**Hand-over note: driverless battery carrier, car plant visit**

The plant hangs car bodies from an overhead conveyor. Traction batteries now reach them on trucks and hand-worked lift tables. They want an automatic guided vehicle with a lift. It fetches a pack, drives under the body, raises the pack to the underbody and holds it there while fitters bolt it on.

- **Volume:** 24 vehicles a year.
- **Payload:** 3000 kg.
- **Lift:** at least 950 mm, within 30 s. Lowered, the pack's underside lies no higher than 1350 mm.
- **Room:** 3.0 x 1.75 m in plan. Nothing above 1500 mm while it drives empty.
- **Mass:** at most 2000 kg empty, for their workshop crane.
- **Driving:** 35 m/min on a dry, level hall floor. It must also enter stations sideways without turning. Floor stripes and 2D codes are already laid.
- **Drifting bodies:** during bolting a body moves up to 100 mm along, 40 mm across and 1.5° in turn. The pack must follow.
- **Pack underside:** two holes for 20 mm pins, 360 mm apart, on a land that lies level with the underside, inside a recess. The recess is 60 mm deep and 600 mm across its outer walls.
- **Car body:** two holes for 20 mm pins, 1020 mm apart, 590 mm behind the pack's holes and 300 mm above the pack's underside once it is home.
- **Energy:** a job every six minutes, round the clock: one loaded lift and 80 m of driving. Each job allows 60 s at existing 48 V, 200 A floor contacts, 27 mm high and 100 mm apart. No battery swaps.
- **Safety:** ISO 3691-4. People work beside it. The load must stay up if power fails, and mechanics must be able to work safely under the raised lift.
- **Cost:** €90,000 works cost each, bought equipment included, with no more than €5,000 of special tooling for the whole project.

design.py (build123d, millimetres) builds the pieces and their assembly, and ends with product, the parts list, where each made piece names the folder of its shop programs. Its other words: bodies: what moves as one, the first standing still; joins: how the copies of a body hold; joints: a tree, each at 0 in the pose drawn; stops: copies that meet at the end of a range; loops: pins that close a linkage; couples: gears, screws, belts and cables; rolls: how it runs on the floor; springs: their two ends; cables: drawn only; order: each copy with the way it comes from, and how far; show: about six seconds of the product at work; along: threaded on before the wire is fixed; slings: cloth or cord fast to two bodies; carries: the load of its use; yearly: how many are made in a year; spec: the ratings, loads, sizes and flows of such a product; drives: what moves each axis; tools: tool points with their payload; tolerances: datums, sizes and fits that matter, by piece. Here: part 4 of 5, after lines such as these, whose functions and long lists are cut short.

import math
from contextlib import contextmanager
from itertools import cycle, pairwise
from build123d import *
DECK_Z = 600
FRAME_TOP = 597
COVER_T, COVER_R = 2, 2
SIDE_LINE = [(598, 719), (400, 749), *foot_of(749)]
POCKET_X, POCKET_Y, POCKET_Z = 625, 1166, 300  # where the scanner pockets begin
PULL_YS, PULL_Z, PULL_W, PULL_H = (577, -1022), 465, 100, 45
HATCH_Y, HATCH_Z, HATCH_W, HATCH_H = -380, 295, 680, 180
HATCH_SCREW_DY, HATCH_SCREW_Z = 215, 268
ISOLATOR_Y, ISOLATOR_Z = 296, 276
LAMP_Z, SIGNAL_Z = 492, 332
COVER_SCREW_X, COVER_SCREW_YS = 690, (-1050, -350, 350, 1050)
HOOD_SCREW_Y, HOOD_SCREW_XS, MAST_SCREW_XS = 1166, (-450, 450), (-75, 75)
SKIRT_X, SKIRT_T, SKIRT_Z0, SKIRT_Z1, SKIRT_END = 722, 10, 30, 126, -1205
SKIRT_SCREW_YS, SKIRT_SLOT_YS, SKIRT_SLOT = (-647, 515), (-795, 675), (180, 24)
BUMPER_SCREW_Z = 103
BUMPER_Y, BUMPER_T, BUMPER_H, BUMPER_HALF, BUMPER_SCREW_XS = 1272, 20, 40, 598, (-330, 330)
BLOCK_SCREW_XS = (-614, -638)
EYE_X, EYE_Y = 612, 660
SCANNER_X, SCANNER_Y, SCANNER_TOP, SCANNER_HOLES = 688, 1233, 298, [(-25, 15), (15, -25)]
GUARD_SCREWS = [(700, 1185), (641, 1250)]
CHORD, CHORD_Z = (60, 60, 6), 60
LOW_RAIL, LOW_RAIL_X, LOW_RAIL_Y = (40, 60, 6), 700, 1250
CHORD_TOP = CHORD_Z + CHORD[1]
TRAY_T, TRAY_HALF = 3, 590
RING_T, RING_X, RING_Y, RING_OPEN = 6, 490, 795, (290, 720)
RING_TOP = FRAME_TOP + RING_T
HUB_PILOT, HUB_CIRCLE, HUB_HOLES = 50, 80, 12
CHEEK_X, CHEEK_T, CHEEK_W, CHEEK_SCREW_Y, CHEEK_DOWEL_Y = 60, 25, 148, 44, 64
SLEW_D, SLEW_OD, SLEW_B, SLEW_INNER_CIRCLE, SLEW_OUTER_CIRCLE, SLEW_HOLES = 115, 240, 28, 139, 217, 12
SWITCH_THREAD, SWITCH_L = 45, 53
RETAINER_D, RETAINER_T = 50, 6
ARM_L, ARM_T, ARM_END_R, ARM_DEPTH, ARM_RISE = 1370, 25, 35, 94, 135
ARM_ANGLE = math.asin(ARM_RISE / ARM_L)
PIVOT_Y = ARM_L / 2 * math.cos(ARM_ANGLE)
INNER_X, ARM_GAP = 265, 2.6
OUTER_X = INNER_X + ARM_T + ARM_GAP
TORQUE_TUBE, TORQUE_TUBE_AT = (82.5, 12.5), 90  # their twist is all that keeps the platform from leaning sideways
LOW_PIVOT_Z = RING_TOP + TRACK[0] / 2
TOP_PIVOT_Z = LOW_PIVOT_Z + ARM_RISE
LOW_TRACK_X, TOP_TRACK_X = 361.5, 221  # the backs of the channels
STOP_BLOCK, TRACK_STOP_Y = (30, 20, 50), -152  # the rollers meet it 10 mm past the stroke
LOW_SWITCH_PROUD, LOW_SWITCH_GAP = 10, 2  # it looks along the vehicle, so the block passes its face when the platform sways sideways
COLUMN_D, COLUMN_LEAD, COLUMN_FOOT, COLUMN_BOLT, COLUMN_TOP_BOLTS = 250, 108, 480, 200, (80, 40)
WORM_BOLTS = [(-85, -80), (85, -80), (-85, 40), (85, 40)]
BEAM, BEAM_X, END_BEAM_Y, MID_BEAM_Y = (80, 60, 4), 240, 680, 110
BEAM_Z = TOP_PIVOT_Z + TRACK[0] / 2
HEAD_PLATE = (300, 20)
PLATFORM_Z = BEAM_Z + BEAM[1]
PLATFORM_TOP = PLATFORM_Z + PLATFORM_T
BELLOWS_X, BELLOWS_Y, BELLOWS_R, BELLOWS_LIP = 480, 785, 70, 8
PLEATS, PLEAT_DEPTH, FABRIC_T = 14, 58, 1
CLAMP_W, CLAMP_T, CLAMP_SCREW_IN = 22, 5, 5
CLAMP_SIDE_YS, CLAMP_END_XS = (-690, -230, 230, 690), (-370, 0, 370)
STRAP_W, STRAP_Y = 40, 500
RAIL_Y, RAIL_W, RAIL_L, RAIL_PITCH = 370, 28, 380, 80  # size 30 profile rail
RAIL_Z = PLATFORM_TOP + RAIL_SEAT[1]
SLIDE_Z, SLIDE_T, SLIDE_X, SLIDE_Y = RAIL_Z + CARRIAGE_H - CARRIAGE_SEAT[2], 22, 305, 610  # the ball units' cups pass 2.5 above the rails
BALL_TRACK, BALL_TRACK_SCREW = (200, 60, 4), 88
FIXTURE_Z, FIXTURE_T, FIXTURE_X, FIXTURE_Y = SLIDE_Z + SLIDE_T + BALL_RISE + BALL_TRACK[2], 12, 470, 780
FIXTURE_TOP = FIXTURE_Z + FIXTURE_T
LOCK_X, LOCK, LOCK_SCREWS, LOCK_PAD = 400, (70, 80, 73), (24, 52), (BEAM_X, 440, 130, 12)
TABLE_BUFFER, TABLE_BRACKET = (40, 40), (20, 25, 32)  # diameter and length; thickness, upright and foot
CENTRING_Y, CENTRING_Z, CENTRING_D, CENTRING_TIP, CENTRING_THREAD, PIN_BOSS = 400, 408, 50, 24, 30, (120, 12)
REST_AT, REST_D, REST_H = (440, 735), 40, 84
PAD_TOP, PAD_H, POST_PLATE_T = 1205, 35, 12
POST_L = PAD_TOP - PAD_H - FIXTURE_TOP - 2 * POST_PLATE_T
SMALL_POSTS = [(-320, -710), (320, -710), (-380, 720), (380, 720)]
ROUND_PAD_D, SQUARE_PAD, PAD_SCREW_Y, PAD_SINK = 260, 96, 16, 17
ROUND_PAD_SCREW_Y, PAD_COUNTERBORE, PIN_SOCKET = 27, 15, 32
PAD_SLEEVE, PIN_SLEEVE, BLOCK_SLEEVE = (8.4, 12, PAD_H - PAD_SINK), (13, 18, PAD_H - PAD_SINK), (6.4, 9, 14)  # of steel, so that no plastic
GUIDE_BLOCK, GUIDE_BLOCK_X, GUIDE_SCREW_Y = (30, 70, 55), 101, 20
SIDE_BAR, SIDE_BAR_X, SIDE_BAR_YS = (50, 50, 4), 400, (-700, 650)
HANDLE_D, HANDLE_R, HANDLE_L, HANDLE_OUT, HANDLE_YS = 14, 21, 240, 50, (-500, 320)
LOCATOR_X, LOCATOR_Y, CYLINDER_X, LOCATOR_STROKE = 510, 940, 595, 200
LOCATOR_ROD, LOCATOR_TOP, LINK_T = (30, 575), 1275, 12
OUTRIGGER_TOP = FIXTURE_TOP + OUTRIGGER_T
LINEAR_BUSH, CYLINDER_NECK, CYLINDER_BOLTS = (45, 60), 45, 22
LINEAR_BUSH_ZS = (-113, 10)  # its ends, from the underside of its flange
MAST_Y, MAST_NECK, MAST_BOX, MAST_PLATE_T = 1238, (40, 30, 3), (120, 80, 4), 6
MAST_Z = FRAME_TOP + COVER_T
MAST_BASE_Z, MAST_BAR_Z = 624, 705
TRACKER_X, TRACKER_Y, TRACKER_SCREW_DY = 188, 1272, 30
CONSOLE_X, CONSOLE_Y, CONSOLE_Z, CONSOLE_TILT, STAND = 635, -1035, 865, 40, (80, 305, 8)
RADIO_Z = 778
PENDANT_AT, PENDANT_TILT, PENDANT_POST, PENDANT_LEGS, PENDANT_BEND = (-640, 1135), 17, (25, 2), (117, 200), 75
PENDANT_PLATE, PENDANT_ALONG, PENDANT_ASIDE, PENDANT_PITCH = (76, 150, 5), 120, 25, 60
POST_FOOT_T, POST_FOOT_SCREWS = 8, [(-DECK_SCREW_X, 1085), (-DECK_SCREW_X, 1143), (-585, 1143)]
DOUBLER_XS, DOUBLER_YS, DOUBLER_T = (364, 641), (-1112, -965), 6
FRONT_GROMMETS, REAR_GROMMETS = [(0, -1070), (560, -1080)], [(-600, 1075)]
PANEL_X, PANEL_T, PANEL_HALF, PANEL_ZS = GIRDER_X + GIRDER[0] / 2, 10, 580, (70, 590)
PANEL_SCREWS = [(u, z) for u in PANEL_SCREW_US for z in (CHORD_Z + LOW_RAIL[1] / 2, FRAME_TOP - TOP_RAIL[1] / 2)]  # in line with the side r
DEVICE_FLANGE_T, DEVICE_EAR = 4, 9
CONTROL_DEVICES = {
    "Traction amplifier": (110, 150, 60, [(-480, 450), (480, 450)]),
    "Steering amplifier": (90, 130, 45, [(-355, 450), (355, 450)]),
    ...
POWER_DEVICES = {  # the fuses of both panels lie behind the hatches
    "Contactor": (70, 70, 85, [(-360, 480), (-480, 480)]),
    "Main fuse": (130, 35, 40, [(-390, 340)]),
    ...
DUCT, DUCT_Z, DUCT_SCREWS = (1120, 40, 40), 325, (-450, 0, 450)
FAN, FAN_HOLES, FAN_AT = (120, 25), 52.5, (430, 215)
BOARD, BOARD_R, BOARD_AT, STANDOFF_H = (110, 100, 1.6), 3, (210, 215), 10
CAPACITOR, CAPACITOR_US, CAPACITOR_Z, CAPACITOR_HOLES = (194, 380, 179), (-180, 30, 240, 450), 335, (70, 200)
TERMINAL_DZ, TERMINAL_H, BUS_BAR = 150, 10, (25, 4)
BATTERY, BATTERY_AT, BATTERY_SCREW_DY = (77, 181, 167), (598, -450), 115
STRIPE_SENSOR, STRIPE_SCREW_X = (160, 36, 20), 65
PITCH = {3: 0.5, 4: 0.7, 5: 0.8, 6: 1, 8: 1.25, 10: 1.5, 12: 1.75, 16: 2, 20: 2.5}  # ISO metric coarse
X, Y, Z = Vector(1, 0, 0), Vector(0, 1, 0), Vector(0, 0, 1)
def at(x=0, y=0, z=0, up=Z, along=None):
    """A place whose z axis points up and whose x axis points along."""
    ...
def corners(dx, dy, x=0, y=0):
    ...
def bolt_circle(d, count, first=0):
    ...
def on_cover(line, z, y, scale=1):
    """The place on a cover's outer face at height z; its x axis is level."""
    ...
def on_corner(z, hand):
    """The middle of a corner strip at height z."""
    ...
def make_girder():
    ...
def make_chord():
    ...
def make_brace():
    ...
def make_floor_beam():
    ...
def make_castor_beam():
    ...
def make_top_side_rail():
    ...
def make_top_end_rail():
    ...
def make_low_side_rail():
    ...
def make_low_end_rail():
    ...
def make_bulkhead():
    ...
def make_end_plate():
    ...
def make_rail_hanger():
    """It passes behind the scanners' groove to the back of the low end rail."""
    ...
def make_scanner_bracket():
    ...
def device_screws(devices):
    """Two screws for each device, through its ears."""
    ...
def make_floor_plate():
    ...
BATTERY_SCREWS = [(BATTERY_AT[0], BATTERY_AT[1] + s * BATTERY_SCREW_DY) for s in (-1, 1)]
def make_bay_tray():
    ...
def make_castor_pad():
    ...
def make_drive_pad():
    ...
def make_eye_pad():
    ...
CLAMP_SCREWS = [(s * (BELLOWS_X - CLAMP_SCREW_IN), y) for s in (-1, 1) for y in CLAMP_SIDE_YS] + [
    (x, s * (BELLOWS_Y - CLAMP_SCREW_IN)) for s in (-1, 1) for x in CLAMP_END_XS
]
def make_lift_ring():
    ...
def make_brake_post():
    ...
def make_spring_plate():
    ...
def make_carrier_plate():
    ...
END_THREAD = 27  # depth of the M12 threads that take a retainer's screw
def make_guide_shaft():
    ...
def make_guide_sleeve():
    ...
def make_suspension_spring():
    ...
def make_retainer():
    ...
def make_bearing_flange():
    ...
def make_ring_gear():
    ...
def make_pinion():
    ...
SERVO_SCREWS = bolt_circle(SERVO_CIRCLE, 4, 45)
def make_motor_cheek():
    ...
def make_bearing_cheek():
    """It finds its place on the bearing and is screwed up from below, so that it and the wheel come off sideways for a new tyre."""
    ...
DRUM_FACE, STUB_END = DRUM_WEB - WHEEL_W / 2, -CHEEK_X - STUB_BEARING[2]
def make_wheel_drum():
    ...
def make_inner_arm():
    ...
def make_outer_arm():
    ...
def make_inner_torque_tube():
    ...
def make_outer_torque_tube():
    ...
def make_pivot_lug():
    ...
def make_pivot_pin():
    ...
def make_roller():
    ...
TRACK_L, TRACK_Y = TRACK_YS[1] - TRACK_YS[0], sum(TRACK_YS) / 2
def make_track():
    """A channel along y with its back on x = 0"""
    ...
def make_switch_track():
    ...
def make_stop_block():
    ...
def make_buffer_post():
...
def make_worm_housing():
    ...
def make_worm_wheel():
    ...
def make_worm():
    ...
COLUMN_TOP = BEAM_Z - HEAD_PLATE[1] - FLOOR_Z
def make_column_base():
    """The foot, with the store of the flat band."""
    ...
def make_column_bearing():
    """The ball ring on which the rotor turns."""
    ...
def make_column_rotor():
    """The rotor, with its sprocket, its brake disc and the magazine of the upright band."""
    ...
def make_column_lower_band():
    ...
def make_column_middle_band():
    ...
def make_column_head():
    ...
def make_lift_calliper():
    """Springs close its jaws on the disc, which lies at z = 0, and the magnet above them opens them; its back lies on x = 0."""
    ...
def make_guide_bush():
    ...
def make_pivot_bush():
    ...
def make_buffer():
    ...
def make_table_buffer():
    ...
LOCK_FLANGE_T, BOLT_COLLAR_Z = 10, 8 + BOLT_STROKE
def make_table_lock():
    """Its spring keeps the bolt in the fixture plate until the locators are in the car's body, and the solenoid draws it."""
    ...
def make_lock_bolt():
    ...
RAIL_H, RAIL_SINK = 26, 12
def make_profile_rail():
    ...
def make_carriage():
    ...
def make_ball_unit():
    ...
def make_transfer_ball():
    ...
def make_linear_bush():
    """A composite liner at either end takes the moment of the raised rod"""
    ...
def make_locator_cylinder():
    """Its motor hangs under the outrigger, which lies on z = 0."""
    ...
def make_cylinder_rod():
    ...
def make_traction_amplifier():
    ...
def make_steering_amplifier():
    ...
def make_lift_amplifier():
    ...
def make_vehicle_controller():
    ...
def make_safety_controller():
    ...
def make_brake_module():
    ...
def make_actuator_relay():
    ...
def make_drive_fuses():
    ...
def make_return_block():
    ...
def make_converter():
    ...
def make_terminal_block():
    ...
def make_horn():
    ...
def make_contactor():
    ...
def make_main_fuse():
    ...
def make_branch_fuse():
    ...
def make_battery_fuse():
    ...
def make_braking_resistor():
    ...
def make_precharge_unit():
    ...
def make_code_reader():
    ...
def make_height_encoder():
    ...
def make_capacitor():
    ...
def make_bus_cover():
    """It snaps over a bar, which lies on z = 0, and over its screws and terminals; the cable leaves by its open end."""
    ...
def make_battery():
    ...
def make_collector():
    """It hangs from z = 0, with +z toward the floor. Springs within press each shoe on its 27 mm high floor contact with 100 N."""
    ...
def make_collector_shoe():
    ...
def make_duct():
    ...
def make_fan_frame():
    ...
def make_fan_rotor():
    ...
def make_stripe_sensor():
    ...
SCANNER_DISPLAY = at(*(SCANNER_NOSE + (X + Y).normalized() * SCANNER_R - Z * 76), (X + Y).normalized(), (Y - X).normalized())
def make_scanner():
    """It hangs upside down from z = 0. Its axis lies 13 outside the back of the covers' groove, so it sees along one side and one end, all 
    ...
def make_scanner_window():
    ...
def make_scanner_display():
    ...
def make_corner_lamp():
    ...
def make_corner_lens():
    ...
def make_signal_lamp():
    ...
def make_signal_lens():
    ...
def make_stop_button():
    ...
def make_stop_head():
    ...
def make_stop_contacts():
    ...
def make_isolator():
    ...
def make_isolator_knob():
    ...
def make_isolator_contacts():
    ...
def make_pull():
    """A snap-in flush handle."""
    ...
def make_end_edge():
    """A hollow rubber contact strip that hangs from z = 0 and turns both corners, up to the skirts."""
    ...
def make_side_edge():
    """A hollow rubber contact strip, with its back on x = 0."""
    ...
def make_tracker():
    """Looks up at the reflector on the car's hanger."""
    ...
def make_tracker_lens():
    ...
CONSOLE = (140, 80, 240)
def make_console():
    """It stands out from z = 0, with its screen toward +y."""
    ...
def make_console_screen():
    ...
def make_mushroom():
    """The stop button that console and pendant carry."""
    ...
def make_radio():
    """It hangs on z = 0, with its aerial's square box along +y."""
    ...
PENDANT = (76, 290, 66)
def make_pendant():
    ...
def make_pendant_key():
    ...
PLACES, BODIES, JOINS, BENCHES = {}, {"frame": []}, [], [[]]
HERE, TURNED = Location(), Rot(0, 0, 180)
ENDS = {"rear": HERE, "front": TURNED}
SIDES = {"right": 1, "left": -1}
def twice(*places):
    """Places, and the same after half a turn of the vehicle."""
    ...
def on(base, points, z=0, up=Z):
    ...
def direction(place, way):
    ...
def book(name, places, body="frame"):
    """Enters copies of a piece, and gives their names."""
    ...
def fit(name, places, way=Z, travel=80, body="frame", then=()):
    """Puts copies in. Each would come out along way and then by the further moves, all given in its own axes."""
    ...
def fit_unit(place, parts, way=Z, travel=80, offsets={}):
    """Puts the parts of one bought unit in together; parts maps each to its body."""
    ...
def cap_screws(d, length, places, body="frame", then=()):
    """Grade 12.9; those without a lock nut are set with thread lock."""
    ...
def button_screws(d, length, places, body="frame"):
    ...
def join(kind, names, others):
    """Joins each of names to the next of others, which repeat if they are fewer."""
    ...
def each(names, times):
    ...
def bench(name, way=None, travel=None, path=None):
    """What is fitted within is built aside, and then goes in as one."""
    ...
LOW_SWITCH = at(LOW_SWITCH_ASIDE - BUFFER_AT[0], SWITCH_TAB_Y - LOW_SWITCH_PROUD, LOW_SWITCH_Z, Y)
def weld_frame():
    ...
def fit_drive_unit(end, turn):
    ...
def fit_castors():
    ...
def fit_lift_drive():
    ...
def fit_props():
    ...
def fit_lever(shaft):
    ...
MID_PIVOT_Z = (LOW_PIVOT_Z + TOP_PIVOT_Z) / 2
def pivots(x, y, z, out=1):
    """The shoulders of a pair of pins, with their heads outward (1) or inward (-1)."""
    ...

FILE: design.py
def fit_bushes(pins, housings, body):
    join("press", fit("Pivot bush", [pin * at(z=ARM_GAP, up=-Z) for pin in pins], Z, 40, body), housings)


def fit_pins(pins, body):
    fit("Pivot pin", pins, Z, 90, body)
    fit("Lock nut M20", [pin * at(z=-ARM_T, up=-Z) for pin in pins], Z, 35, body)


def weld_arms(kind, x, z, slope):
    """A pair of arms that is hinged at -y, with its torque tube."""
    body, way = f"{kind.lower()} arms", Vector(0, math.cos(slope), math.sin(slope))
    tube = fit(f"{kind} torque tube", [at(*(Vector(0, -PIVOT_Y, z) + way * TORQUE_TUBE_AT), -Z, Y)], body=body)
    arms = fit(f"{kind} arm", [at(s * x, -PIVOT_Y, z, X * s, way) for s in SIDES.values()], body=body)
    join("weld", arms, tube)
    return arms


def fit_rollers(kind, pins):
    for side, pin in zip(SIDES, pins):
        roller = f"{side} {kind} roller"
        with bench(roller, direction(pin, Z), 60):
            fit_bushes([pin], fit("Roller", [pin * at(z=ARM_GAP)], body=roller), roller)
    fit_pins(pins, f"{kind} arms")


def weld_platform():
    body, z = "platform", BEAM_Z + BEAM[1] / 2
    plate = fit("Platform plate", [at(z=PLATFORM_Z)], body=body)
    longs = fit("Long beam", twice(at(BEAM_X, 0, z)), -Z, 80, body)
    ends = fit("End beam", twice(at(0, END_BEAM_Y, z, along=Y)), -Z, 80, body)
    mids = fit("Mid beam", twice(at(0, MID_BEAM_Y, z, along=Y)), -Z, 80, body)
    head = fit("Head plate", [at(z=BEAM_Z - HEAD_PLATE[1])], -Z, 80, body)
    tracks = fit("Track", [at(s * TOP_TRACK_X, TRACK_Y, TOP_PIVOT_Z, along=X * s) for s in SIDES.values()], -Z, 100, body)
    lugs = fit("Pivot lug", [at(s * (OUTER_X + ARM_T + ARM_GAP), -PIVOT_Y, TOP_PIVOT_Z, X * s, -Y * s) for s in SIDES.values()], Y, 100, body)
    seats = fit("Rail seat", [at(x, y, PLATFORM_TOP, along=X * math.copysign(1, x)) for x, y in RAILS], body=body)
    brackets = fit("Buffer bracket", twice(*[at(x - TABLE_BRACKET[0] / 2, 0, PLATFORM_TOP, X) for x in (-BEAM_X, BEAM_X)]), Y, 100, body)
    pads = fit("Lock pad", twice(at(z=PLATFORM_TOP)), body=body)
    flag = fit("Stop block", [at(LOW_SWITCH.position.X, LOW_SWITCH.position.Y - LOW_SWITCH_GAP - STOP_BLOCK[1] / 2, PLATFORM_Z - STOP_BLOCK[2])], -Z, 80, body)
    rests = fit("Rest post", on(HERE, corners(*REST_AT), PLATFORM_TOP), body=body)
    for names, others in [
        (longs + ends + mids + seats + brackets + pads + flag + rests, plate), *[(cross, long) for cross in (ends, mids) for long in (longs, longs[::-1])],
        (mids, head), (tracks, longs), (lugs, ends[1:]),
    ]:
        join("weld", names, others)
    fit("Platform grommet", [at(*PLATFORM_CABLE_HOLE, PLATFORM_Z)], body=body)
    return lugs


def fit_scissor():
    low, middle, top = pivots(INNER_X + ARM_T, -PIVOT_Y, LOW_PIVOT_Z), pivots(INNER_X + ARM_T, 0, MID_PIVOT_Z), pivots(OUTER_X + ARM_T, -PIVOT_Y, TOP_PIVOT_Z)
    fit_bushes(low, ["Pivot lug-1", "Pivot lug-2"], "frame")
    with bench("scissor", path=[[0, 80, 0], [0, 0, 500]]):
        weld_arms("Inner", INNER_X, LOW_PIVOT_Z, ARM_ANGLE)
        with bench("outer arms", Z, 300):
            fit_bushes(middle, weld_arms("Outer", OUTER_X, TOP_PIVOT_Z, -ARM_ANGLE), "outer arms")
        fit_pins(middle, "inner arms")
        fit_rollers("inner", pivots(INNER_X, PIVOT_Y, TOP_PIVOT_Z, -1))
        fit_rollers("outer", pivots(OUTER_X + ARM_T, PIVOT_Y, LOW_PIVOT_Z))
    fit_pins(low, "inner arms")
    with bench("platform", path=[[0, -80, 0], [0, 0, 300]]):
        fit_bushes(top, weld_platform(), "platform")
    fit_pins(top, "outer arms")
    cap_screws(12, 35, on(HERE, corners(*COLUMN_TOP_BOLTS), BEAM_Z), "platform")


def fit_bellows():
    low, high = FABRIC_T, BELLOWS_H - FABRIC_T - CLAMP_T
    for kind, face, straps in (("Side", at(BELLOWS_X, 0, RING_TOP), (-STRAP_Y, STRAP_Y)), ("End", at(0, BELLOWS_Y, RING_TOP, along=Y), ())):
        for k, place in enumerate(twice(face)):
            with bench(f"{kind.lower()} bellows {k + 1}", direction(place, X), 120):
                panel = fit(f"{kind} bellows", [place])
                strips = [fit(f"{kind} clamp", [place * at(-CLAMP_SCREW_IN, 0, z)], X, 40, body)[0] for z, body in ((low, "frame"), (high, "platform"))]
                join("glue", strips, panel)  # only to hold them in the hems until the screws clamp these
                webbing = fit("Bellows strap", [place * at(y=y) for y in straps], X, 90)
                join("sew", webbing, panel)
                join("glue", each(webbing, 2), strips)
    cap_screws(5, 12, twice(*[at(BELLOWS_X - CLAMP_SCREW_IN, y, FRAME_TOP, -Z) for y in CLAMP_SIDE_YS]), then=[Z * 60, X * 400])
    cap_screws(5, 12, twice(*[at(x, BELLOWS_Y - CLAMP_SCREW_IN, FRAME_TOP, -Z) for x in CLAMP_END_XS]))
    cap_screws(5, 14, on(HERE, CLAMP_SCREWS, PLATFORM_TOP), "platform")


def fit_posts(size, points, bolts, screw):
    body = "fixture"
    for k, (x, y) in enumerate(points):
        with bench(f"{size.lower()} post {k + 1}", Z, 200):
            foot = fit(f"{size} foot", [at(x, y, FIXTURE_TOP)], body=body)
            post = fit(f"{size} post", [at(x, y, FIXTURE_TOP + POST_PLATE_T + POST_L / 2, Y)], -Y, body=body)
            join("weld", foot + fit(f"{size} cap", [at(x, y, PAD_TOP - PAD_H - POST_PLATE_T)], body=body), post)
    cap_screws(screw, 25, on(HERE, bolts, FIXTURE_TOP + POST_PLATE_T), body)


def fit_sleeved(length, places):
    fit("Pad sleeve", places, body="fixture")
    cap_screws(8, length, [place * at(z=PAD_SLEEVE[2]) for place in places], "fixture")


def fit_locator(side, s):
    body, locator = "fixture", f"{side} locator"
    rod, cylinder = at(s * LOCATOR_X, LOCATOR_Y), at(s * CYLINDER_X, LOCATOR_Y)
    with bench(f"{side} outrigger", Z, 600):
        fit("Outrigger", [at(z=FIXTURE_TOP) if s > 0 else at(z=OUTRIGGER_TOP, up=-Z, along=-X)], body=body)
        fit("Linear bush", [rod * at(z=OUTRIGGER_TOP)], Z, 140, body)
        cap_screws(6, 20, on(rod, LINEAR_BUSH_SCREWS, OUTRIGGER_TOP + LINEAR_BUSH_ZS[1]), body)
        fit_unit(cylinder * at(z=FIXTURE_TOP), {"Locator cylinder": body, "Cylinder rod": locator}, -Z, 400)
        cap_screws(5, 25, on(cylinder, corners(CYLINDER_BOLTS, CYLINDER_BOLTS), OUTRIGGER_TOP), body)
        fit("Locator rod", [rod * at(z=LOCATOR_TOP)], Z, 560, locator)
        fit("Locator link", [rod * at(z=LOCATOR_TOP, along=X * s)], body=locator)
        fit("Locating pin", [rod * at(z=LOCATOR_TOP + LINK_T)], body=locator)
        cap_screws(12, 30, [cylinder * at(z=LOCATOR_TOP + LINK_T)], locator)


def fit_table():
    for rail in on(HERE, RAILS, RAIL_Z):
        _, carriage = fit_unit(rail, {"Profile rail": "platform", "Carriage": "slide"})
        cap_screws(8, 25, on(rail, [(0, y) for y in RAIL_SCREW_YS if y], RAIL_H - RAIL_SINK), "platform")
        cap_screws(8, 25, [rail * at(z=RAIL_H - RAIL_SINK)], "platform")
        BENCHES[-1][-1]["aside"] = {carriage: [0, RAIL_PITCH, 0]}
    fit("Table buffer", twice(*[at(x, TABLE_BUFFER_Y, TABLE_BUFFER_Z, -Y) for x in (-BEAM_X, BEAM_X)]), body="platform")
    for side, s in SIDES.items():
        lock = at(s * LOCK_X, 0, LOCK_PAD_TOP)
        fit_unit(lock, {"Table lock": "platform", "Lock bolt": f"{side} lock"})
        cap_screws(8, 20, on(lock, corners(*LOCK_SCREWS), LOCK_FLANGE_T), "platform")
    body = "fixture"
    with bench("table", Z, 620):
        plate = fit("Fixture plate", [at(z=FIXTURE_Z)], body=body)
        join("weld", fit("Pin boss", on(HERE, CENTRING_PINS, FIXTURE_TOP), body=body), plate)
        z = FIXTURE_TOP + SIDE_BAR[1] / 2
        for s in SIDES.values():
            join("weld", fit("Side bar", [at(s * SIDE_BAR_X, SIDE_BAR_Y, z, Z * s, X * s)], Z * s, body=body), plate)
        fit("Handle", [at(s * (SIDE_BAR_X + SIDE_BAR[0] / 2), y, z, X * s) for s in SIDES.values() for y in HANDLE_YS], body=body)
        fit("Cap screw M8x16", [at(s * (SIDE_BAR_X + SIDE_BAR[0] / 2 - SIDE_BAR[2]), y, z, -X * s) for s in SIDES.values() for y in HANDLE_SCREW_YS], Z, 70, body)
        fit("Ball track", on(HERE, BALLS, FIXTURE_Z - BALL_TRACK[2]), -Z, 40, body)
        button_screws(6, 16, on(HERE, BALL_TRACK_SCREWS, FIXTURE_Z - BALL_TRACK[2], -Z), body)
        fit("Float pin", on(HERE, FLOAT_PINS, FLOAT_PIN_Z), -Z, 60, body)
        fit("Retainer", on(HERE, FLOAT_PINS, FIXTURE_TOP), body=body)
        cap_screws(12, 25, on(HERE, FLOAT_PINS, FIXTURE_TOP + RETAINER_T), body)
        with bench("slide plate", -Z, 100):
            slide = fit("Slide plate", [at(z=SLIDE_Z)], body="slide")
            for place in on(HERE, BALLS, SLIDE_Z + SLIDE_T):
                join("press", fit_unit(place, {"Ball unit": "slide", "Transfer ball": "slide"})[:1], slide)
        fit("Slide shoe", [at(z=FLOAT_PIN_Z)], -Z, body="shoe")
        fit("Retainer", on(HERE, FLOAT_PINS, FLOAT_PIN_Z - RETAINER_T), -Z, body=body)
        cap_screws(12, 20, on(HERE, FLOAT_PINS, FLOAT_PIN_Z - RETAINER_T, -Z), body)
        fit("Centring pin", on(HERE, CENTRING_PINS, CENTRING_Z), -Z, 100, body)
        cap_screws(20, 50, on(HERE, CENTRING_PINS, FIXTURE_TOP + PIN_BOSS[1]), body)
    fit("Cap screw M10x35", on(HERE, CARRIAGE_SCREWS, SLIDE_Z + SLIDE_T), Z, 90, "slide")
    fit_posts("Big", BIG_POSTS, BIG_POST_BOLTS, 12)
    fit_posts("Small", SMALL_POSTS, SMALL_POST_BOLTS, 8)
    z = PAD_TOP - PAD_H
    rear = [at(x, y, z, along=X * math.copysign(1, x)) for x, y in BIG_POSTS[2:]]
    for name, pads, pitch in (("Front pad", on(HERE, BIG_POSTS[:2], z), ROUND_PAD_SCREW_Y), ("Rear pad", rear, ROUND_PAD_SCREW_Y), ("Square pad", on(HERE, SMALL_POSTS, z), PAD_SCREW_Y)):
        fit(name, pads, body=body)
        fit_sleeved(30, [pad * at(0, s * pitch) for pad in pads for s in (-1, 1)])
    fit("Pin sleeve", rear, body=body)
    fit("Locating pin", [pad * at(z=PAD_H - PAD_SINK) for pad in rear], body=body)
    fit("Guide block", [pad * at(GUIDE_BLOCK_X, 0, PAD_H, along=-X) for pad in rear], body=body)  # slopes outward, toward the walls of the pack's recess
    fit_sleeved(35, [pad * at(GUIDE_BLOCK_X, s * GUIDE_SCREW_Y, PAD_H) for pad in rear for s in (-1, 1)])
    for side, s in SIDES.items():
        fit_locator(side, s)
    cap_screws(10, 25, on(HERE, OUTRIGGER_SCREWS, OUTRIGGER_TOP), body)


def fit_devices(face, devices, travel=420):
    for name, (_, _, _, points) in devices.items():
        fit(name, on(face, points), Z, travel)
    cap_screws(5, 12, on(face, device_screws(devices), DEVICE_FLANGE_T))


POWER_FACE = at(PANEL_X + PANEL_T, up=X)
CONTROL_FACE = TURNED * POWER_FACE
BUS_W = CAPACITOR[2] + TERMINAL_H


def fit_panels():
    for name, face in (("Power panel", POWER_FACE), ("Control panel", CONTROL_FACE)):
        fit(name, [face * at(z=-PANEL_T)], Z, 145, then=[Y * 1400])
        fit("Cap screw M6x16", on(face, PANEL_SCREWS), Z, 400)


def fit_electrics():
    fit_devices(CONTROL_FACE, CONTROL_DEVICES)
    fit("Duct", [CONTROL_FACE * at(0, DUCT_Z)], Z, 420)
    cap_screws(5, 12, on(CONTROL_FACE, DUCT_SCREW_AT, DEVICE_FLANGE_T))
    fit_unit(CONTROL_FACE * at(*FAN_AT), {"Fan frame": "frame", "Fan rotor": "frame"}, Z, 420)
    cap_screws(4, 30, on(CONTROL_FACE, FAN_SCREWS, FAN[1]))
    fit("Standoff", on(CONTROL_FACE, BOARD_SCREWS))
    fit("Output board", [CONTROL_FACE * at(*BOARD_AT, STANDOFF_H)], Z, 420)
    cap_screws(3, 6, on(CONTROL_FACE, BOARD_SCREWS, STANDOFF_H + BOARD[2]))
    fit_devices(POWER_FACE, POWER_DEVICES)
    fit("Capacitor", on(POWER_FACE, [(u, CAPACITOR_Z) for u in CAPACITOR_US]), Z, 420)
    cap_screws(6, 16, on(POWER_FACE, CAPACITOR_SCREWS, 8))
    bars = on(POWER_FACE, [(0, CAPACITOR_Z + s * TERMINAL_DZ) for s in (1, -1)], BUS_W)
    copper = fit("Bus bar", bars, Z, 220)
    cap_screws(8, 16, [bar * at(u, 0, BUS_BAR[1]) for bar in bars for u in CAPACITOR_US])
    join("snap", fit("Bus cover", bars, Z, 220), copper)
    fit("Battery", twice(at(*BATTERY_AT, CHORD_Z)), Z, 1400)
    fit("Battery strap", twice(at(*BATTERY_AT, CHORD_Z, along=Y)), Z, 1400)
    cap_screws(5, 12, twice(*on(HERE, BATTERY_SCREWS, CHORD_Z + STRAP_T)))
    fit("Lock nut M5", twice(*on(HERE, BATTERY_SCREWS, CHORD_Z - TRAY_T, -Z)), Z, 20)
    sensors = twice(at(0, LOW_RAIL_Y, CHORD_Z, -Z))
    fit("Stripe sensor", sensors)
    cap_screws(5, 25, [sensor * at(s * STRIPE_SCREW_X, 0, STRIPE_SENSOR[2]) for sensor in sensors for s in (-1, 1)])


def fit_in_cover(place, outside, inside=None):
    """A lamp or switch: its front from outside, then its nut and its contact block from within."""
    fit_unit(place, dict.fromkeys(outside, "frame"))
    fit("Panel nut", [place], -Z, 40)
    if inside:
        fit(inside, [place], -Z, 40)


CORNERS = {"Scanner corner": (Rot(0, 0, 45), 1), "Bumper corner": (Rot(0, 0, 135), -1)}


def fit_covers(end, turn):
    fit("Scanner guard", [turn * at(z=CHORD_TOP)], Y, 200)
    button_screws(6, 25, on(turn, GUARD_SCREWS, CHORD_TOP + GUARD_T))
    scanner = turn * at(SCANNER_X, SCANNER_Y, SCANNER_TOP)
    fit_unit(scanner, dict.fromkeys(("Scanner", "Scanner window", "Scanner display"), "frame"), Y, 200, {"Scanner display": SCANNER_DISPLAY})
    cap_screws(6, 16, on(scanner, SCANNER_HOLES, RING_T))
    with bench(f"{end} side cover", direction(turn, X), 150):
        cover = fit("Side cover", [turn])
        join("press", fit("Clinch nut", [turn * on_cover(SIDE_LINE, HATCH_SCREW_Z, y) * at(z=-COVER_T, up=-Z) for y in HATCH_SCREW_YS]), cover)
        join("snap", fit("Pull", [turn * on_cover(SIDE_LINE, PULL_Z, y) for y in PULL_YS]), cover)
        fit_in_cover(turn * on_cover(SIDE_LINE, ISOLATOR_Z, ISOLATOR_Y), ["Isolator", "Isolator knob"], "Isolator contacts")
    button_screws(6, 10, [turn * at(COVER_SCREW_X, y, MAST_Z) for y in COVER_SCREW_YS])
    fit("Hatch", [turn * on_cover(SIDE_LINE, HATCH_Z, HATCH_Y)])
    fit("Hatch screw", [turn * on_cover(SIDE_LINE, HATCH_SCREW_Z, y) * at(z=COVER_T) for y in HATCH_SCREW_YS])
    with bench(f"{end} skirt", direction(turn, X), 80):
        skirt = fit("Skirt", [turn * at(SKIRT_X, up=X)])
        join("glue", fit("Side edge", [turn * at(SKIRT_X + SKIRT_T, (POCKET_Y + SKIRT_END) / 2, SKIRT_Z0)], X), skirt)
    button_screws(6, 20, [turn * at(SKIRT_X + SKIRT_T, y, BUMPER_SCREW_Z, X) for y in SKIRT_SCREW_YS])


def fit_hood(end, turn):
    facing = turn * Rot(0, 0, 90)
    with bench(f"{end} hood", direction(turn, Y), 220):
        hood = fit("End hood", [facing])
        for name, (corner, _) in CORNERS.items():
            join("weld", fit(name, [turn * corner], X), hood)  # TIG, in the open outer corner
        for corner, hand in CORNERS.values():
            fit_in_cover(turn * corner * on_corner(LAMP_Z, hand), ["Corner lamp", "Corner lens"])
            place = turn * corner * on_corner(SIGNAL_Z, hand)
            if end == "front":
                fit_in_cover(place, ["Signal lamp", "Signal lens"])
            else:
                fit_in_cover(place, ["Stop button", "Stop head"], "Stop contacts")
    button_screws(6, 10, [turn * at(x, HOOD_SCREW_Y, MAST_Z) for x in HOOD_SCREW_XS + MAST_SCREW_XS * (end == "rear")])
    fit("Corner block", [turn * at(z=BUMPER_Z)], Y, 120)
    fit("Block sleeve", [turn * at(x, BUMPER_Y, BUMPER_SCREW_Z, Y) for x in BLOCK_SCREW_XS])
    cap_screws(6, 25, [turn * at(x, BUMPER_Y + BLOCK_SCREW_SEAT, BUMPER_SCREW_Z, Y) for x in BLOCK_SCREW_XS])
    with bench(f"{end} bumper", direction(turn, Y), 80):
        join("glue", fit("Bumper rail", [facing * at(BUMPER_Y, 0, BUMPER_Z)]), fit("End edge", [turn * at(z=BUMPER_Z)], -Z))
    button_screws(6, 30, [turn * at(x, BUMPER_Y + BUMPER_T, BUMPER_SCREW_Z, Y) for x in BUMPER_SCREW_XS])


STAND_AT = at(CONSOLE_X, CONSOLE_Y, DECK_Z, -X, -Y)

CONSOLE_AT = STAND_AT * at(0, CONSOLE_Z - DECK_Z, STAND[2]) * Rot(0, 0, -CONSOLE_TILT)
RADIO_AT = STAND_AT * at(0, RADIO_Z - DECK_Z, 0, -Z, -X)
POST_AT = at(*PENDANT_AT, DECK_Z + POST_FOOT_T)
PLATE_ON = POST_AT * at(*(PENDANT_KNEE + PENDANT_WAY * PENDANT_ALONG + PENDANT_FACE * PENDANT_POST[0] / 2 + Y * PENDANT_ASIDE), PENDANT_FACE, -Y)  # behind the floating locator's reach
PENDANT_ON = PLATE_ON * at(z=PENDANT_PLATE[2])


def fit_decks():
    fit("Side deck", twice(at(z=FRAME_TOP)), Z, 20, then=[X * 300])
    button_screws(6, 10, twice(*on(HERE, SIDE_DECK_SCREWS, DECK_Z)))
    fit("Eye bolt", twice(*[at(EYE_X, s * EYE_Y, DECK_Z, along=Y) for s in (-1, 1)]), Z, 40)
    with bench("front deck", path=[[0, 0, 20], [0, -600, 0]]):
        deck = fit("Front deck", [at(z=FRAME_TOP)])
        join("weld", fit("Console stand", [STAND_AT], Y) + fit("Deck doubler", [at(z=FRAME_TOP - DOUBLER_T)], -Z), deck)
        fit("Grommet", on(HERE, FRONT_GROMMETS, FRAME_TOP))
    with bench("rear deck", path=[[0, 0, 20], [0, 600, 0]]):
        fit("Rear deck", [at(z=FRAME_TOP)])
        fit("Grommet", on(HERE, REAR_GROMMETS, FRAME_TOP))
    button_screws(6, 10, twice(*on(HERE, END_DECK_SCREWS, DECK_Z)))
    with bench("pendant post", Z, 80):
        join("weld", fit("Post foot", [at(z=DECK_Z)]), post := fit("Pendant post", [POST_AT]))
        join("weld", fit("Pendant plate", [PLATE_ON]), post)
    button_screws(6, 20, on(HERE, POST_FOOT_SCREWS, DECK_Z + POST_FOOT_T))
    join("press", fit("Tube plug", [POST_AT * at(*(PENDANT_KNEE + PENDANT_WAY * PENDANT_LEGS[1]), PENDANT_WAY, Y)], Z, 20), post)
    with bench("mast", Z, 80):
        foot = fit("Mast foot", [at(z=MAST_Z)])
        neck = fit("Mast neck", [at(0, -MAST_NECK_Y, (MAST_Z + MAST_PLATE_T + MAST_BASE_Z) / 2, Y)], -Y)
        base = fit("Mast base", [at(z=MAST_BASE_Z)])
        box = fit("Mast box", [at(0, -MAST_Y, (MAST_BASE_Z + MAST_PLATE_T + MAST_BAR_Z) / 2, Y)], -Y)
        bar = fit("Mast bar", [at(z=MAST_BAR_Z)])
        join("weld", foot + neck + base + box, neck + base + box + bar)
        for s in (-1, 1):
            fit_unit(at(s * TRACKER_X, -TRACKER_Y, MAST_BAR_Z + MAST_PLATE_T), {"Tracker": "frame", "Tracker lens": "frame"})
        cap_screws(6, 16, on(HERE, TRACKER_SCREWS, MAST_BAR_Z, -Z))
    cap_screws(6, 16, [at(x, -HOOD_SCREW_Y, MAST_Z + MAST_PLATE_T) for x in MAST_SCREW_XS])
    button = at(0, CONSOLE[1] / 2, CONSOLE[2] - 42, Y)
    fit_unit(CONSOLE_AT, {"Console": "frame", "Console screen": "frame", "Console stop": "frame"}, offsets={"Console stop": button})
    cap_screws(6, 16, on(STAND_AT, CONSOLE_SCREWS, 0, -Z))
    fit("Radio", [RADIO_AT])
    cap_screws(6, 16, on(STAND_AT, RADIO_SCREWS, STAND[2]))
    keys = book("Pendant key", on(PENDANT_ON, [(0, y) for y in range(-110, 51, 40)], PENDANT[2])) + book("Pendant stop", [PENDANT_ON * at(0, 104, PENDANT[2])])
    BENCHES[-1].append({"put": book("Pendant", [PENDANT_ON]) + keys, "from": list(PENDANT_FACE), "travel": 80})
    cap_screws(6, 16, on(PLATE_ON, PENDANT_HOLES, 0, -Z))


weld_frame()
fit_lift_drive()
fit_panels()
prop_shaft = fit_props()
fit_scissor()
fit_bellows()
for end, turn in ENDS.items():
    fit_drive_unit(end, turn)
fit_castors()
fit_electrics()
fit_lever(prop_shaft)
for end, turn in ENDS.items():
    fit_covers(end, turn)
for end, turn in ENDS.items():
    fit_hood(end, turn)
fit_decks()
fit_table()


def placed(name, piece):
    return [place * piece for place in PLACES[name]]


if __name__ == "__main__":
    assembly = Compound(children=[
        *placed("Chord", make_chord()),  # Chord
        *placed("Floor beam", make_floor_beam()),  # Floor beam
        *placed("Floor plate", make_floor_plate()),  # Floor plate
        *placed("Brace", make_brace()),  # Brace
        *placed("Bulkhead", make_bulkhead()),  # Bulkhead
        *placed("Girder", make_girder()),  # Girder
        *placed("Top side rail", make_top_side_rail()),  # Top side rail
        *placed("Low side rail", make_low_side_rail()),  # Low side rail
        *placed("Bay tray", make_bay_tray()),  # Bay tray
        *placed("Castor beam", make_castor_beam()),  # Castor beam
        *placed("End plate", make_end_plate()),  # End plate
        *placed("Top end rail", make_top_end_rail()),  # Top end rail
        *placed("Rail hanger", make_rail_hanger()),  # Rail hanger
        *placed("Low end rail", make_low_end_rail()),  # Low end rail
        *placed("Scanner bracket", make_scanner_bracket()),  # Scanner bracket
        *placed("Castor pad", make_castor_pad()),  # Castor pad
        *placed("Drive pad", make_drive_pad()),  # Drive pad
        *placed("Brake post", make_brake_post()),  # Brake post
        *placed("Prop bush", make_prop_bush()),  # Prop bush
        *placed("Eye pad", make_eye_pad()),  # Eye pad
        *placed("Lift ring", make_lift_ring()),  # Lift ring
        *placed("Pivot lug", make_pivot_lug()),  # Pivot lug
        *placed("Track", make_track()),  # Track
        *placed("Switch track", make_switch_track()),  # Switch track
        *placed("Stop block", make_stop_block()),  # Stop block
        *placed("Buffer post", make_buffer_post()),  # Buffer post
        *placed("Switch tab", make_switch_tab()),  # Switch tab
        *placed("Column base", make_column_base()),  # Column base
        *placed("Column bearing", make_column_bearing()),  # Column bearing
        *placed("Column rotor", make_column_rotor()),  # Column rotor
        *placed("Column lower band", make_column_lower_band()),  # Column lower band
        *placed("Column middle band", make_column_middle_band()),  # Column middle band
        *placed("Column head", make_column_head()),  # Column head
        *placed("Lift calliper", make_lift_calliper()),  # Lift calliper
        *placed("Worm housing", make_worm_housing()),  # Worm housing
        *placed("Worm wheel", make_worm_wheel()),  # Worm wheel
        *placed("Worm", make_worm()),  # Worm
        *placed("Lift motor", make_lift_motor()),  # Lift motor
        *placed("Lift rotor", make_lift_rotor()),  # Lift rotor
        *placed("Drive sprocket", make_drive_sprocket()),  # Drive sprocket
        *placed("Retainer", make_retainer()),  # Retainer
        *placed("Chain", make_chain()),  # Chain
        *placed("Washer", make_washer()),  # Washer
        *placed("Code reader", make_code_reader()),  # Code reader
        *placed("Height encoder", make_height_encoder()),  # Height encoder
        *placed("Collector", make_collector()),  # Collector
        *placed("Collector shoe", make_collector_shoe()),  # Collector shoe
        *placed("Funnel bracket", make_funnel_bracket()),  # Funnel bracket
        *placed("Funnel socket", make_funnel_socket()),  # Funnel socket
        *placed("Funnel", make_funnel()),  # Funnel
        *placed("Limit switch", make_limit_switch()),  # Limit switch
        *placed("Switch nut", make_switch_nut()),  # Switch nut
        *placed("Ring grommet", make_ring_grommet()),  # Ring grommet
        *placed("Buffer", make_buffer()),  # Buffer
        *placed("Service prop", make_service_prop()),  # Service prop
        *placed("Prop shaft", make_prop_shaft()),  # Prop shaft
        *placed("Cross pin", make_cross_pin()),  # Cross pin
        *placed("Prop lever", make_prop_lever()),  # Prop lever
        *placed("Pivot bush", make_pivot_bush()),  # Pivot bush
        *placed("Inner torque tube", make_inner_torque_tube()),  # Inner torque tube
        *placed("Inner arm", make_inner_arm()),  # Inner arm
        *placed("Outer torque tube", make_outer_torque_tube()),  # Outer torque tube
        *placed("Outer arm", make_outer_arm()),  # Outer arm
        *placed("Pivot pin", make_pivot_pin()),  # Pivot pin
        *placed("Roller", make_roller()),  # Roller
        *placed("Platform plate", make_platform_plate()),  # Platform plate
        *placed("Long beam", make_long_beam()),  # Long beam
        *placed("End beam", make_end_beam()),  # End beam
        *placed("Mid beam", make_mid_beam()),  # Mid beam
        *placed("Head plate", make_head_plate()),  # Head plate
        *placed("Rail seat", make_rail_seat()),  # Rail seat
        *placed("Buffer bracket", make_buffer_bracket()),  # Buffer bracket
        *placed("Lock pad", make_lock_pad()),  # Lock pad
        *placed("Rest post", make_rest_post()),  # Rest post
        *placed("Platform grommet", make_platform_grommet()),  # Platform grommet
        *placed("Side bellows", make_side_bellows()),  # Side bellows
        *placed("Side clamp", make_side_clamp()),  # Side clamp
        *placed("Bellows strap", make_bellows_strap()),  # Bellows strap
        *placed("End bellows", make_end_bellows()),  # End bellows
        *placed("End clamp", make_end_clamp()),  # End clamp
        *placed("Hub gearbox", make_hub_gearbox()),  # Hub gearbox
        *placed("Hub output", make_hub_output()),  # Hub output
        *placed("Hub sun", make_hub_sun()),  # Hub sun
        *placed("Wheel drum", make_wheel_drum()),  # Wheel drum
        *placed("Tyre", make_tyre()),  # Tyre
        *placed("Motor cheek", make_motor_cheek()),  # Motor cheek
        *placed("Traction motor", make_traction_motor()),  # Traction motor
        *placed("Traction rotor", make_traction_rotor()),  # Traction rotor
        *placed("Bearing cheek", make_bearing_cheek()),  # Bearing cheek
        *placed("Stub outer ring", make_stub_outer_ring()),  # Stub outer ring
        *placed("Stub inner ring", make_stub_inner_ring()),  # Stub inner ring
        *placed("Dowel", make_dowel()),  # Dowel
        *placed("Ring gear", make_ring_gear()),  # Ring gear
        *placed("Slew outer ring", make_slew_outer_ring()),  # Slew outer ring
        *placed("Slew inner ring", make_slew_inner_ring()),  # Slew inner ring
        *placed("Steering dog", cap_screw(8, 25)),  # Steering dog
        *placed("Bearing flange", make_bearing_flange()),  # Bearing flange
        *placed("Carrier plate", make_carrier_plate()),  # Carrier plate
        *placed("Guide sleeve", make_guide_sleeve()),  # Guide sleeve
        *placed("Guide bush", make_guide_bush()),  # Guide bush
        *placed("Steering motor", make_steering_motor()),  # Steering motor
        *placed("Steering output", make_steering_output()),  # Steering output
        *placed("Pinion", make_pinion()),  # Pinion
        *placed("Set screw", make_set_screw()),  # Set screw
        *placed("Steering stop", cap_screw(16, 40)),  # Steering stop
        *placed("Suspension spring", make_suspension_spring()),  # Suspension spring
        *placed("Guide shaft", make_guide_shaft()),  # Guide shaft
        *placed("Spring plate", make_spring_plate()),  # Spring plate
        *placed("Castor plate", make_castor_plate()),  # Castor plate
        *placed("Castor fork", make_castor_fork()),  # Castor fork
        *placed("Castor wheel", make_castor_wheel()),  # Castor wheel
        *placed("Power panel", make_power_panel()),  # Power panel
        *placed("Control panel", make_control_panel()),  # Control panel
        *placed("Traction amplifier", make_traction_amplifier()),  # Traction amplifier
        *placed("Steering amplifier", make_steering_amplifier()),  # Steering amplifier
        *placed("Lift amplifier", make_lift_amplifier()),  # Lift amplifier
        *placed("Vehicle controller", make_vehicle_controller()),  # Vehicle controller
        *placed("Safety controller", make_safety_controller()),  # Safety controller
        *placed("Brake module", make_brake_module()),  # Brake module
        *placed("Actuator relay", make_actuator_relay()),  # Actuator relay
        *placed("Drive fuses", make_drive_fuses()),  # Drive fuses
        *placed("Converter", make_converter()),  # Converter
        *placed("Terminal block", make_terminal_block()),  # Terminal block
        *placed("Horn", make_horn()),  # Horn
        *placed("Battery fuse", make_battery_fuse()),  # Battery fuse
        *placed("Duct", make_duct()),  # Duct
        *placed("Fan frame", make_fan_frame()),  # Fan frame
        *placed("Fan rotor", make_fan_rotor()),  # Fan rotor
        *placed("Standoff", make_standoff()),  # Standoff
        *placed("Output board", make_output_board()),  # Output board
        *placed("Contactor", make_contactor()),  # Contactor
        *placed("Main fuse", make_main_fuse()),  # Main fuse
        *placed("Branch fuse", make_branch_fuse()),  # Branch fuse
        *placed("Return block", make_return_block()),  # Return block
        *placed("Braking resistor", make_braking_resistor()),  # Braking resistor
        *placed("Precharge unit", make_precharge_unit()),  # Precharge unit
        *placed("Capacitor", make_capacitor()),  # Capacitor
        *placed("Bus bar", make_bus_bar()),  # Bus bar
        *placed("Bus cover", make_bus_cover()),  # Bus cover
        *placed("Battery", make_battery()),  # Battery
        *placed("Battery strap", make_battery_strap()),  # Battery strap
        *placed("Stripe sensor", make_stripe_sensor()),  # Stripe sensor
        *placed("Scanner guard", make_scanner_guard()),  # Scanner guard
        *placed("Scanner", make_scanner()),  # Scanner
        *placed("Scanner window", make_scanner_window()),  # Scanner window
        *placed("Scanner display", make_scanner_display()),  # Scanner display
        *placed("Side cover", make_side_cover()),  # Side cover
        *placed("Clinch nut", make_clinch_nut()),  # Clinch nut
        *placed("Pull", make_pull()),  # Pull
        *placed("Isolator", make_isolator()),  # Isolator
        *placed("Isolator knob", make_isolator_knob()),  # Isolator knob
        *placed("Panel nut", make_panel_nut()),  # Panel nut
        *placed("Isolator contacts", make_isolator_contacts()),  # Isolator contacts
        *placed("Hatch", make_hatch()),  # Hatch
        *placed("Hatch screw", make_hatch_screw()),  # Hatch screw
        *placed("Skirt", make_skirt()),  # Skirt
        *placed("Side edge", make_side_edge()),  # Side edge
        *placed("End hood", make_end_hood()),  # End hood
        *placed("Scanner corner", make_scanner_corner()),  # Scanner corner
        *placed("Bumper corner", make_bumper_corner()),  # Bumper corner
        *placed("Corner lamp", make_corner_lamp()),  # Corner lamp
        *placed("Corner lens", make_corner_lens()),  # Corner lens
        *placed("Stop button", make_stop_button()),  # Stop button
        *placed("Stop head", make_stop_head()),  # Stop head
        *placed("Stop contacts", make_stop_contacts()),  # Stop contacts
        *placed("Corner block", make_corner_block()),  # Corner block
        *placed("Block sleeve", make_block_sleeve()),  # Block sleeve
        *placed("Bumper rail", make_bumper_rail()),  # Bumper rail
        *placed("End edge", make_end_edge()),  # End edge
        *placed("Signal lamp", make_signal_lamp()),  # Signal lamp
        *placed("Signal lens", make_signal_lens()),  # Signal lens
        *placed("Side deck", make_side_deck()),  # Side deck
        *placed("Eye bolt", make_eye_bolt()),  # Eye bolt
        *placed("Front deck", make_front_deck()),  # Front deck
        *placed("Console stand", make_console_stand()),  # Console stand
        *placed("Deck doubler", make_deck_doubler()),  # Deck doubler
        *placed("Grommet", make_grommet()),  # Grommet
        *placed("Rear deck", make_rear_deck()),  # Rear deck
        *placed("Post foot", make_post_foot()),  # Post foot
        *placed("Pendant post", make_pendant_post()),  # Pendant post
        *placed("Pendant plate", make_pendant_plate()),  # Pendant plate
        *placed("Tube plug", make_tube_plug()),  # Tube plug
        *placed("Mast foot", make_mast_foot()),  # Mast foot
        *placed("Mast neck", make_mast_neck()),  # Mast neck
        *placed("Mast base", make_mast_base()),  # Mast base
        *placed("Mast box", make_mast_box()),  # Mast box
        *placed("Mast bar", make_mast_bar()),  # Mast bar
        *placed("Tracker", make_tracker()),  # Tracker
        *placed("Tracker lens", make_tracker_lens()),  # Tracker lens
        *placed("Console", make_console()),  # Console
        *placed("Console screen", make_console_screen()),  # Console screen
        *placed("Console stop", make_mushroom()),  # Console stop
        *placed("Radio", make_radio()),  # Radio
        *placed("Pendant key", make_pendant_key()),  # Pendant key
        *placed("Pendant stop", make_mushroom()),  # Pendant stop
        *placed("Pendant", make_pendant()),  # Pendant
        *placed("Profile rail", make_profile_rail()),  # Profile rail
        *placed("Carriage", make_carriage()),  # Carriage
        *placed("Table buffer", make_table_buffer()),  # Table buffer
        *placed("Table lock", make_table_lock()),  # Table lock
        *placed("Lock bolt", make_lock_bolt()),  # Lock bolt
        *placed("Slide plate", make_slide_plate()),  # Slide plate
        *placed("Ball unit", make_ball_unit()),  # Ball unit
        *placed("Transfer ball", make_transfer_ball()),  # Transfer ball
        *placed("Slide shoe", make_slide_shoe()),  # Slide shoe
        *placed("Float pin", make_float_pin()),  # Float pin
        *placed("Fixture plate", make_fixture_plate()),  # Fixture plate
        *placed("Pin boss", make_pin_boss()),  # Pin boss
        *placed("Side bar", make_side_bar()),  # Side bar
        *placed("Handle", make_handle()),  # Handle
        *placed("Ball track", make_ball_track()),  # Ball track
        *placed("Centring pin", make_centring_pin()),  # Centring pin
        *placed("Big foot", make_big_foot()),  # Big foot
        *placed("Big post", make_big_post()),  # Big post
        *placed("Big cap", make_big_cap()),  # Big cap
        *placed("Small foot", make_small_foot()),  # Small foot
        *placed("Small post", make_small_post()),  # Small post
        *placed("Small cap", make_small_cap()),  # Small cap
        *placed("Front pad", make_front_pad()),  # Front pad
        *placed("Pad sleeve", make_pad_sleeve()),  # Pad sleeve
        *placed("Rear pad", make_rear_pad()),  # Rear pad
        *placed("Square pad", make_square_pad()),  # Square pad
        *placed("Pin sleeve", make_pin_sleeve()),  # Pin sleeve
        *placed("Locating pin", make_locating_pin()),  # Locating pin
        *placed("Guide block", make_guide_block()),  # Guide block
        *placed("Outrigger", make_outrigger()),  # Outrigger
        *placed("Linear bush", make_linear_bush()),  # Linear bush
        *placed("Locator cylinder", make_locator_cylinder()),  # Locator cylinder
        *placed("Cylinder rod", make_cylinder_rod()),  # Cylinder rod
        *placed("Locator rod", make_locator_rod()),  # Locator rod
        *placed("Locator link", make_locator_link()),  # Locator link
        *placed("Button screw M6x10", button_screw(6, 10)),  # Button screw M6x10
        *placed("Button screw M6x16", button_screw(6, 16)),  # Button screw M6x16
        *placed("Button screw M6x20", button_screw(6, 20)),  # Button screw M6x20
        *placed("Button screw M6x25", button_screw(6, 25)),  # Button screw M6x25
        *placed("Button screw M6x30", button_screw(6, 30)),  # Button screw M6x30
        *placed("Cap screw M3x6", cap_screw(3, 6)),  # Cap screw M3x6
        *placed("Cap screw M4x30", cap_screw(4, 30)),  # Cap screw M4x30
        *placed("Cap screw M5x12", cap_screw(5, 12)),  # Cap screw M5x12
        *placed("Cap screw M5x14", cap_screw(5, 14)),  # Cap screw M5x14
        *placed("Cap screw M5x25", cap_screw(5, 25)),  # Cap screw M5x25
        *placed("Cap screw M6x16", cap_screw(6, 16)),  # Cap screw M6x16
        *placed("Cap screw M6x20", cap_screw(6, 20)),  # Cap screw M6x20
        *placed("Cap screw M6x25", cap_screw(6, 25)),  # Cap screw M6x25
        *placed("Cap screw M8x16", cap_screw(8, 16)),  # Cap screw M8x16
        *placed("Cap screw M8x20", cap_screw(8, 20)),  # Cap screw M8x20
        *placed("Cap screw M8x25", cap_screw(8, 25)),  # Cap screw M8x25
        *placed("Cap screw M8x30", cap_screw(8, 30)),  # Cap screw M8x30
        *placed("Cap screw M8x35", cap_screw(8, 35)),  # Cap screw M8x35
        *placed("Cap screw M8x45", cap_screw(8, 45)),  # Cap screw M8x45
        *placed("Cap screw M8x50", cap_screw(8, 50)),  # Cap screw M8x50
        *placed("Cap screw M10x20", cap_screw(10, 20)),  # Cap screw M10x20
        *placed("Cap screw M10x25", cap_screw(10, 25)),  # Cap screw M10x25
        *placed("Cap screw M10x30", cap_screw(10, 30)),  # Cap screw M10x30
        *placed("Cap screw M10x35", cap_screw(10, 35)),  # Cap screw M10x35
        *placed("Cap screw M12x20", cap_screw(12, 20)),  # Cap screw M12x20
        *placed("Cap screw M12x25", cap_screw(12, 25)),  # Cap screw M12x25
        *placed("Cap screw M12x30", cap_screw(12, 30)),  # Cap screw M12x30
        *placed("Cap screw M12x35", cap_screw(12, 35)),  # Cap screw M12x35
        *placed("Cap screw M12x40", cap_screw(12, 40)),  # Cap screw M12x40
        *placed("Cap screw M20x50", cap_screw(20, 50)),  # Cap screw M20x50
        *placed("Lock nut M5", lock_nut(5)),  # Lock nut M5
        *placed("Lock nut M20", lock_nut(20)),  # Lock nut M20
    ])


# ---------------------------------------------------------------- what the pieces are

DARK, WHITE, PALE, BLACK = "#26282b paint", "#e6e3dc paint", "#cfcabd paint", "#141416 plastic"
S355 = "structural steel S355"


def made(material, finish, *names):
    return {name: {"folder": name.lower().replace(" ", "_"), "material": material, "finish": finish} for name in names}


def thread(male, d, depth, place, pitch=None):
    """It runs from the face at place into the piece, or for a stud out of it."""
    return {"male": male, "d": d, "pitch": pitch or PITCH[d], "from": list(place.position), "to": list((place * Pos(0, 0, -depth)).position)}


def tapped(d, depth, places):
    return [thread(False, d, depth, place) for place in places]


def unit(name, material, parts):
    """A bought unit; parts maps each of its pieces to (grams, finish) or (grams, finish, threads)."""
    return {piece: {"bought": name, "material": material, "grams": g, "finish": finish, **({"threads": t[0]} if t else {})} for piece, (g, finish, *t) in parts.items()}


def standard(name):
    kind, size = name.rsplit(" ", 1)
    return {"bought": {"Cap screw": "ISO4762", "Button screw": "ISO7380", "Lock nut": "ISO7040"}[kind] + " " + size}


STEM = [thread(True, 22, 14, HERE, 1.5)]
PIECES = {
    **made(S355, DARK, "Chord", "Floor beam", "Floor plate", "Brace", "Bulkhead", "Girder", "Top side rail", "Low side rail", "Bay tray", "Castor beam",
           "End plate", "Top end rail", "Rail hanger", "Low end rail", "Scanner bracket", "Castor pad", "Drive pad", "Eye pad", "Lift ring", "Pivot lug",
           "Track", "Switch track", "Stop block", "Buffer post", "Funnel bracket", "Spring plate", "Carrier plate", "Motor cheek", "Bearing cheek",
           "Inner torque tube", "Outer torque tube", "Platform plate", "Long beam", "End beam", "Mid beam", "Head plate",
           "Rail seat", "Slide plate", "Fixture plate", "Side bar", "Outrigger", "Locator link", "Rest post", "Pin boss", "Brake post", "Prop bush", "Switch tab",
           "Funnel socket", "Guide sleeve", "Buffer bracket", "Lock pad"),
    **made("structural steel S690", DARK, "Inner arm", "Outer arm"),
    **made(S355, PALE, "Big foot", "Big post", "Big cap", "Small foot", "Small post", "Small cap"),
    **made(S355, "#c0281e paint", "Service prop", "Prop lever"),
    **made(S355, "zinc steel", "Retainer", "Side clamp", "End clamp"),
    **made("steel DC01", DARK, "Funnel"),
    **made("steel DC01", WHITE, "Side cover", "End hood", "Scanner corner", "Bumper corner", "Hatch", "Side deck", "Front deck", "Rear deck"),
    **made(S355, WHITE, "Mast foot", "Mast neck", "Mast base", "Mast box", "Mast bar", "Console stand", "Deck doubler", "Post foot", "Pendant post", "Pendant plate"),
    **made("mild steel S235", "zinc steel", "Battery strap"),
    **made("aluminium 6061-T6", "aluminium", "Control panel", "Power panel"),
    **made("steel C45", "blackened steel", "Wheel drum", "Bearing flange", "Prop shaft"),
    **made("alloy steel 42CrMo4", "blackened steel", "Ring gear", "Pinion", "Guide shaft", "Pivot pin", "Roller", "Float pin", "Centring pin", "Locating pin"),
    **made("hardened shaft steel", "blackened steel", "Locator rod"),
    **made("tool steel O1", "steel", "Ball track"),
    **made("spring steel", "#2a4a8c paint", "Suspension spring"),
    **made("phosphor bronze", "bronze", "Slide shoe"),
    **made("stainless steel 304", "stainless steel", "Handle"),
    **made("copper", "copper", "Bus bar"),
    **made("aluminium 6061-T6", WHITE, "Skirt", "Bumper rail", "Scanner guard"),
    **made("acetal (POM)", BLACK, "Corner block"),
    **made("PA6", "#c9bda0 plastic", "Front pad", "Rear pad", "Square pad", "Guide block"),
    **made("FR4", "green", "Output board"),
    **{name: standard(name) for name in PLACES if name.startswith(("Cap screw", "Button screw", "Lock nut"))},
    "Steering dog": {"bought": "ISO4762 M8x25"},
    "Steering stop": {"bought": "ISO4762 M16x40"},
    "Set screw": {"bought": "ISO4026 M6x8"},
    "Washer": {"bought": "ISO7089 M12"},
    "Dowel": {"bought": "ISO2338 8x24"},
    "Cross pin": {"bought": "ISO2338 8x50"},
    "Clinch nut": {"bought": "CLINCH M6"},
    "Stub inner ring": {"bought": "BEARING 6205"},
    "Stub outer ring": {"bought": "BEARING 6205"},
    **unit("coin-slot panel screw M6 x 10, head 42", "steel", {"Hatch screw": (58, "#9a968c paint", [thread(True, 6, 10, HERE)])}),
    **unit("hexagon standoff M3 x 10, male and female", "brass", {"Standoff": (2, "brass", [thread(True, 3, 6, HERE), thread(False, 3, 6, at(z=STANDOFF_H))])}),
    **unit("eye bolt DIN 580 M20", "steel", {"Eye bolt": (419, "blackened steel", [thread(True, 20, 30, HERE)])}),
    **unit("spacer sleeve 8.4 x 12 x 18", "steel", {"Pad sleeve": (8, "zinc steel")}),
    **unit("spacer sleeve 13 x 18 x 18", "steel", {"Pin sleeve": (17, "zinc steel")}),
    **unit("spacer sleeve 6.4 x 9 x 14", "steel", {"Block sleeve": (3, "zinc steel")}),
    **unit("panel nut M22 x 1.5", "PA6", {"Panel nut": (2, BLACK, [thread(False, 22, 6, at(z=-COVER_T), 1.5)])}),
    **unit("rubber grommet for a 30 hole in 3 mm", "rubber", {"Grommet": (3, "black rubber")}),
    **unit("rubber grommet for a 30 hole in 6 mm", "rubber", {"Ring grommet": (4, "black rubber")}),
    **unit("rubber grommet for a 40 hole in 8 mm", "rubber", {"Platform grommet": (7, "black rubber")}),
    **unit("ribbed plug for 25 x 2 tube", "LDPE", {"Tube plug": (4, BLACK)}),
    **unit("snap-in flush pull 100 x 45", "ABS", {"Pull": (22, BLACK)}),
    **unit("swivel castor 200 x 80, crowned polyurethane on iron, 1500 kg", "steel", {
        "Castor plate": (3100, "zinc steel"), "Castor fork": (4300, "zinc steel"), "Castor wheel": (6200, "#8a5a22 plastic")}),
    **unit("press-on polyurethane tyre 250 x 100 x 190 on a steel band, 1800 kg", "steel", {"Tyre": (4600, "#8a5a22 plastic")}),
    **unit("planetary wheel gearbox 45:1, 240 N m, peak 480, on tapered rollers", "steel", {
        "Hub gearbox": (6900, DARK, tapped(8, 18, on(HERE, SERVO_SCREWS, CHEEK_X))),
        "Hub output": (4200, "steel", tapped(8, 18, on(HERE, bolt_circle(HUB_CIRCLE, HUB_HOLES), DRUM_FACE, -Z))), "Hub sun": (420, "steel")}),
    **unit("servo motor 48 V 1.5 kW 3000 rpm 4.8 N m, with 24 V brake of 4 N m and safe encoder", "aluminium", {"Traction motor": (7500, BLACK), "Traction rotor": (2000, "steel")}),
    **unit("geared servo motor 48 V 400 W, planetary gearbox 40:1, 45 N m, with safe absolute encoder", "aluminium", {
        "Steering motor": (3300, BLACK), "Steering output": (1100, "steel")}),
    **unit("crossed roller bearing 115 x 240 x 28, sealed, with bolt holes", "steel", {
        "Slew outer ring": (3971, "steel"), "Slew inner ring": (2829, "steel", tapped(8, SLEW_B, on(HERE, bolt_circle(SLEW_INNER_CIRCLE, SLEW_HOLES), SLEW_B)))}),
    **unit("fail-safe inductive proximity switch M12 x 1, 24 V, 4 mm", "brass", {"Limit switch": (32, "nickel", [thread(True, 12, SWITCH_THREAD, at(z=SWITCH_THREAD), 1)])}),
    **unit("thin nut M12 x 1", "brass", {"Switch nut": (4, "nickel", [thread(False, 12, 4, at(z=4), 1)])}),
    **unit("spiral band lift column (roller screw), 250 mm, lead 108, stroke 1120, 50 kN, with brake disc", "steel", {
        "Column base": (47000, DARK), "Column bearing": (5000, "steel"), "Column rotor": (48000, DARK),
        "Column lower band": (8000, "stainless steel"), "Column middle band": (8000, "stainless steel"),
        "Column head": (15500, "stainless steel", tapped(12, 20, on(HERE, corners(*COLUMN_TOP_BOLTS), COLUMN_TOP)))}),
    **unit("worm gearbox 50:1, 110 centres, 600 N m", "cast iron", {
        "Worm housing": (24000, "#3c5a86 paint", tapped(8, 16, on(WORM_INPUT, SERVO_SCREWS)) + tapped(12, 24, on(HERE, WORM_BOLTS, 0, -Z))),
        "Worm wheel": (9500, "steel", tapped(12, END_THREAD, [at(z=WORM_SHAFT_TOP)])), "Worm": (3100, "steel")}),
    **unit("servo motor 48 V 4 kW 3000 rpm 12.7 N m, with 24 V brake and safe encoder", "aluminium", {"Lift motor": (13500, BLACK), "Lift rotor": (4300, "steel")}),
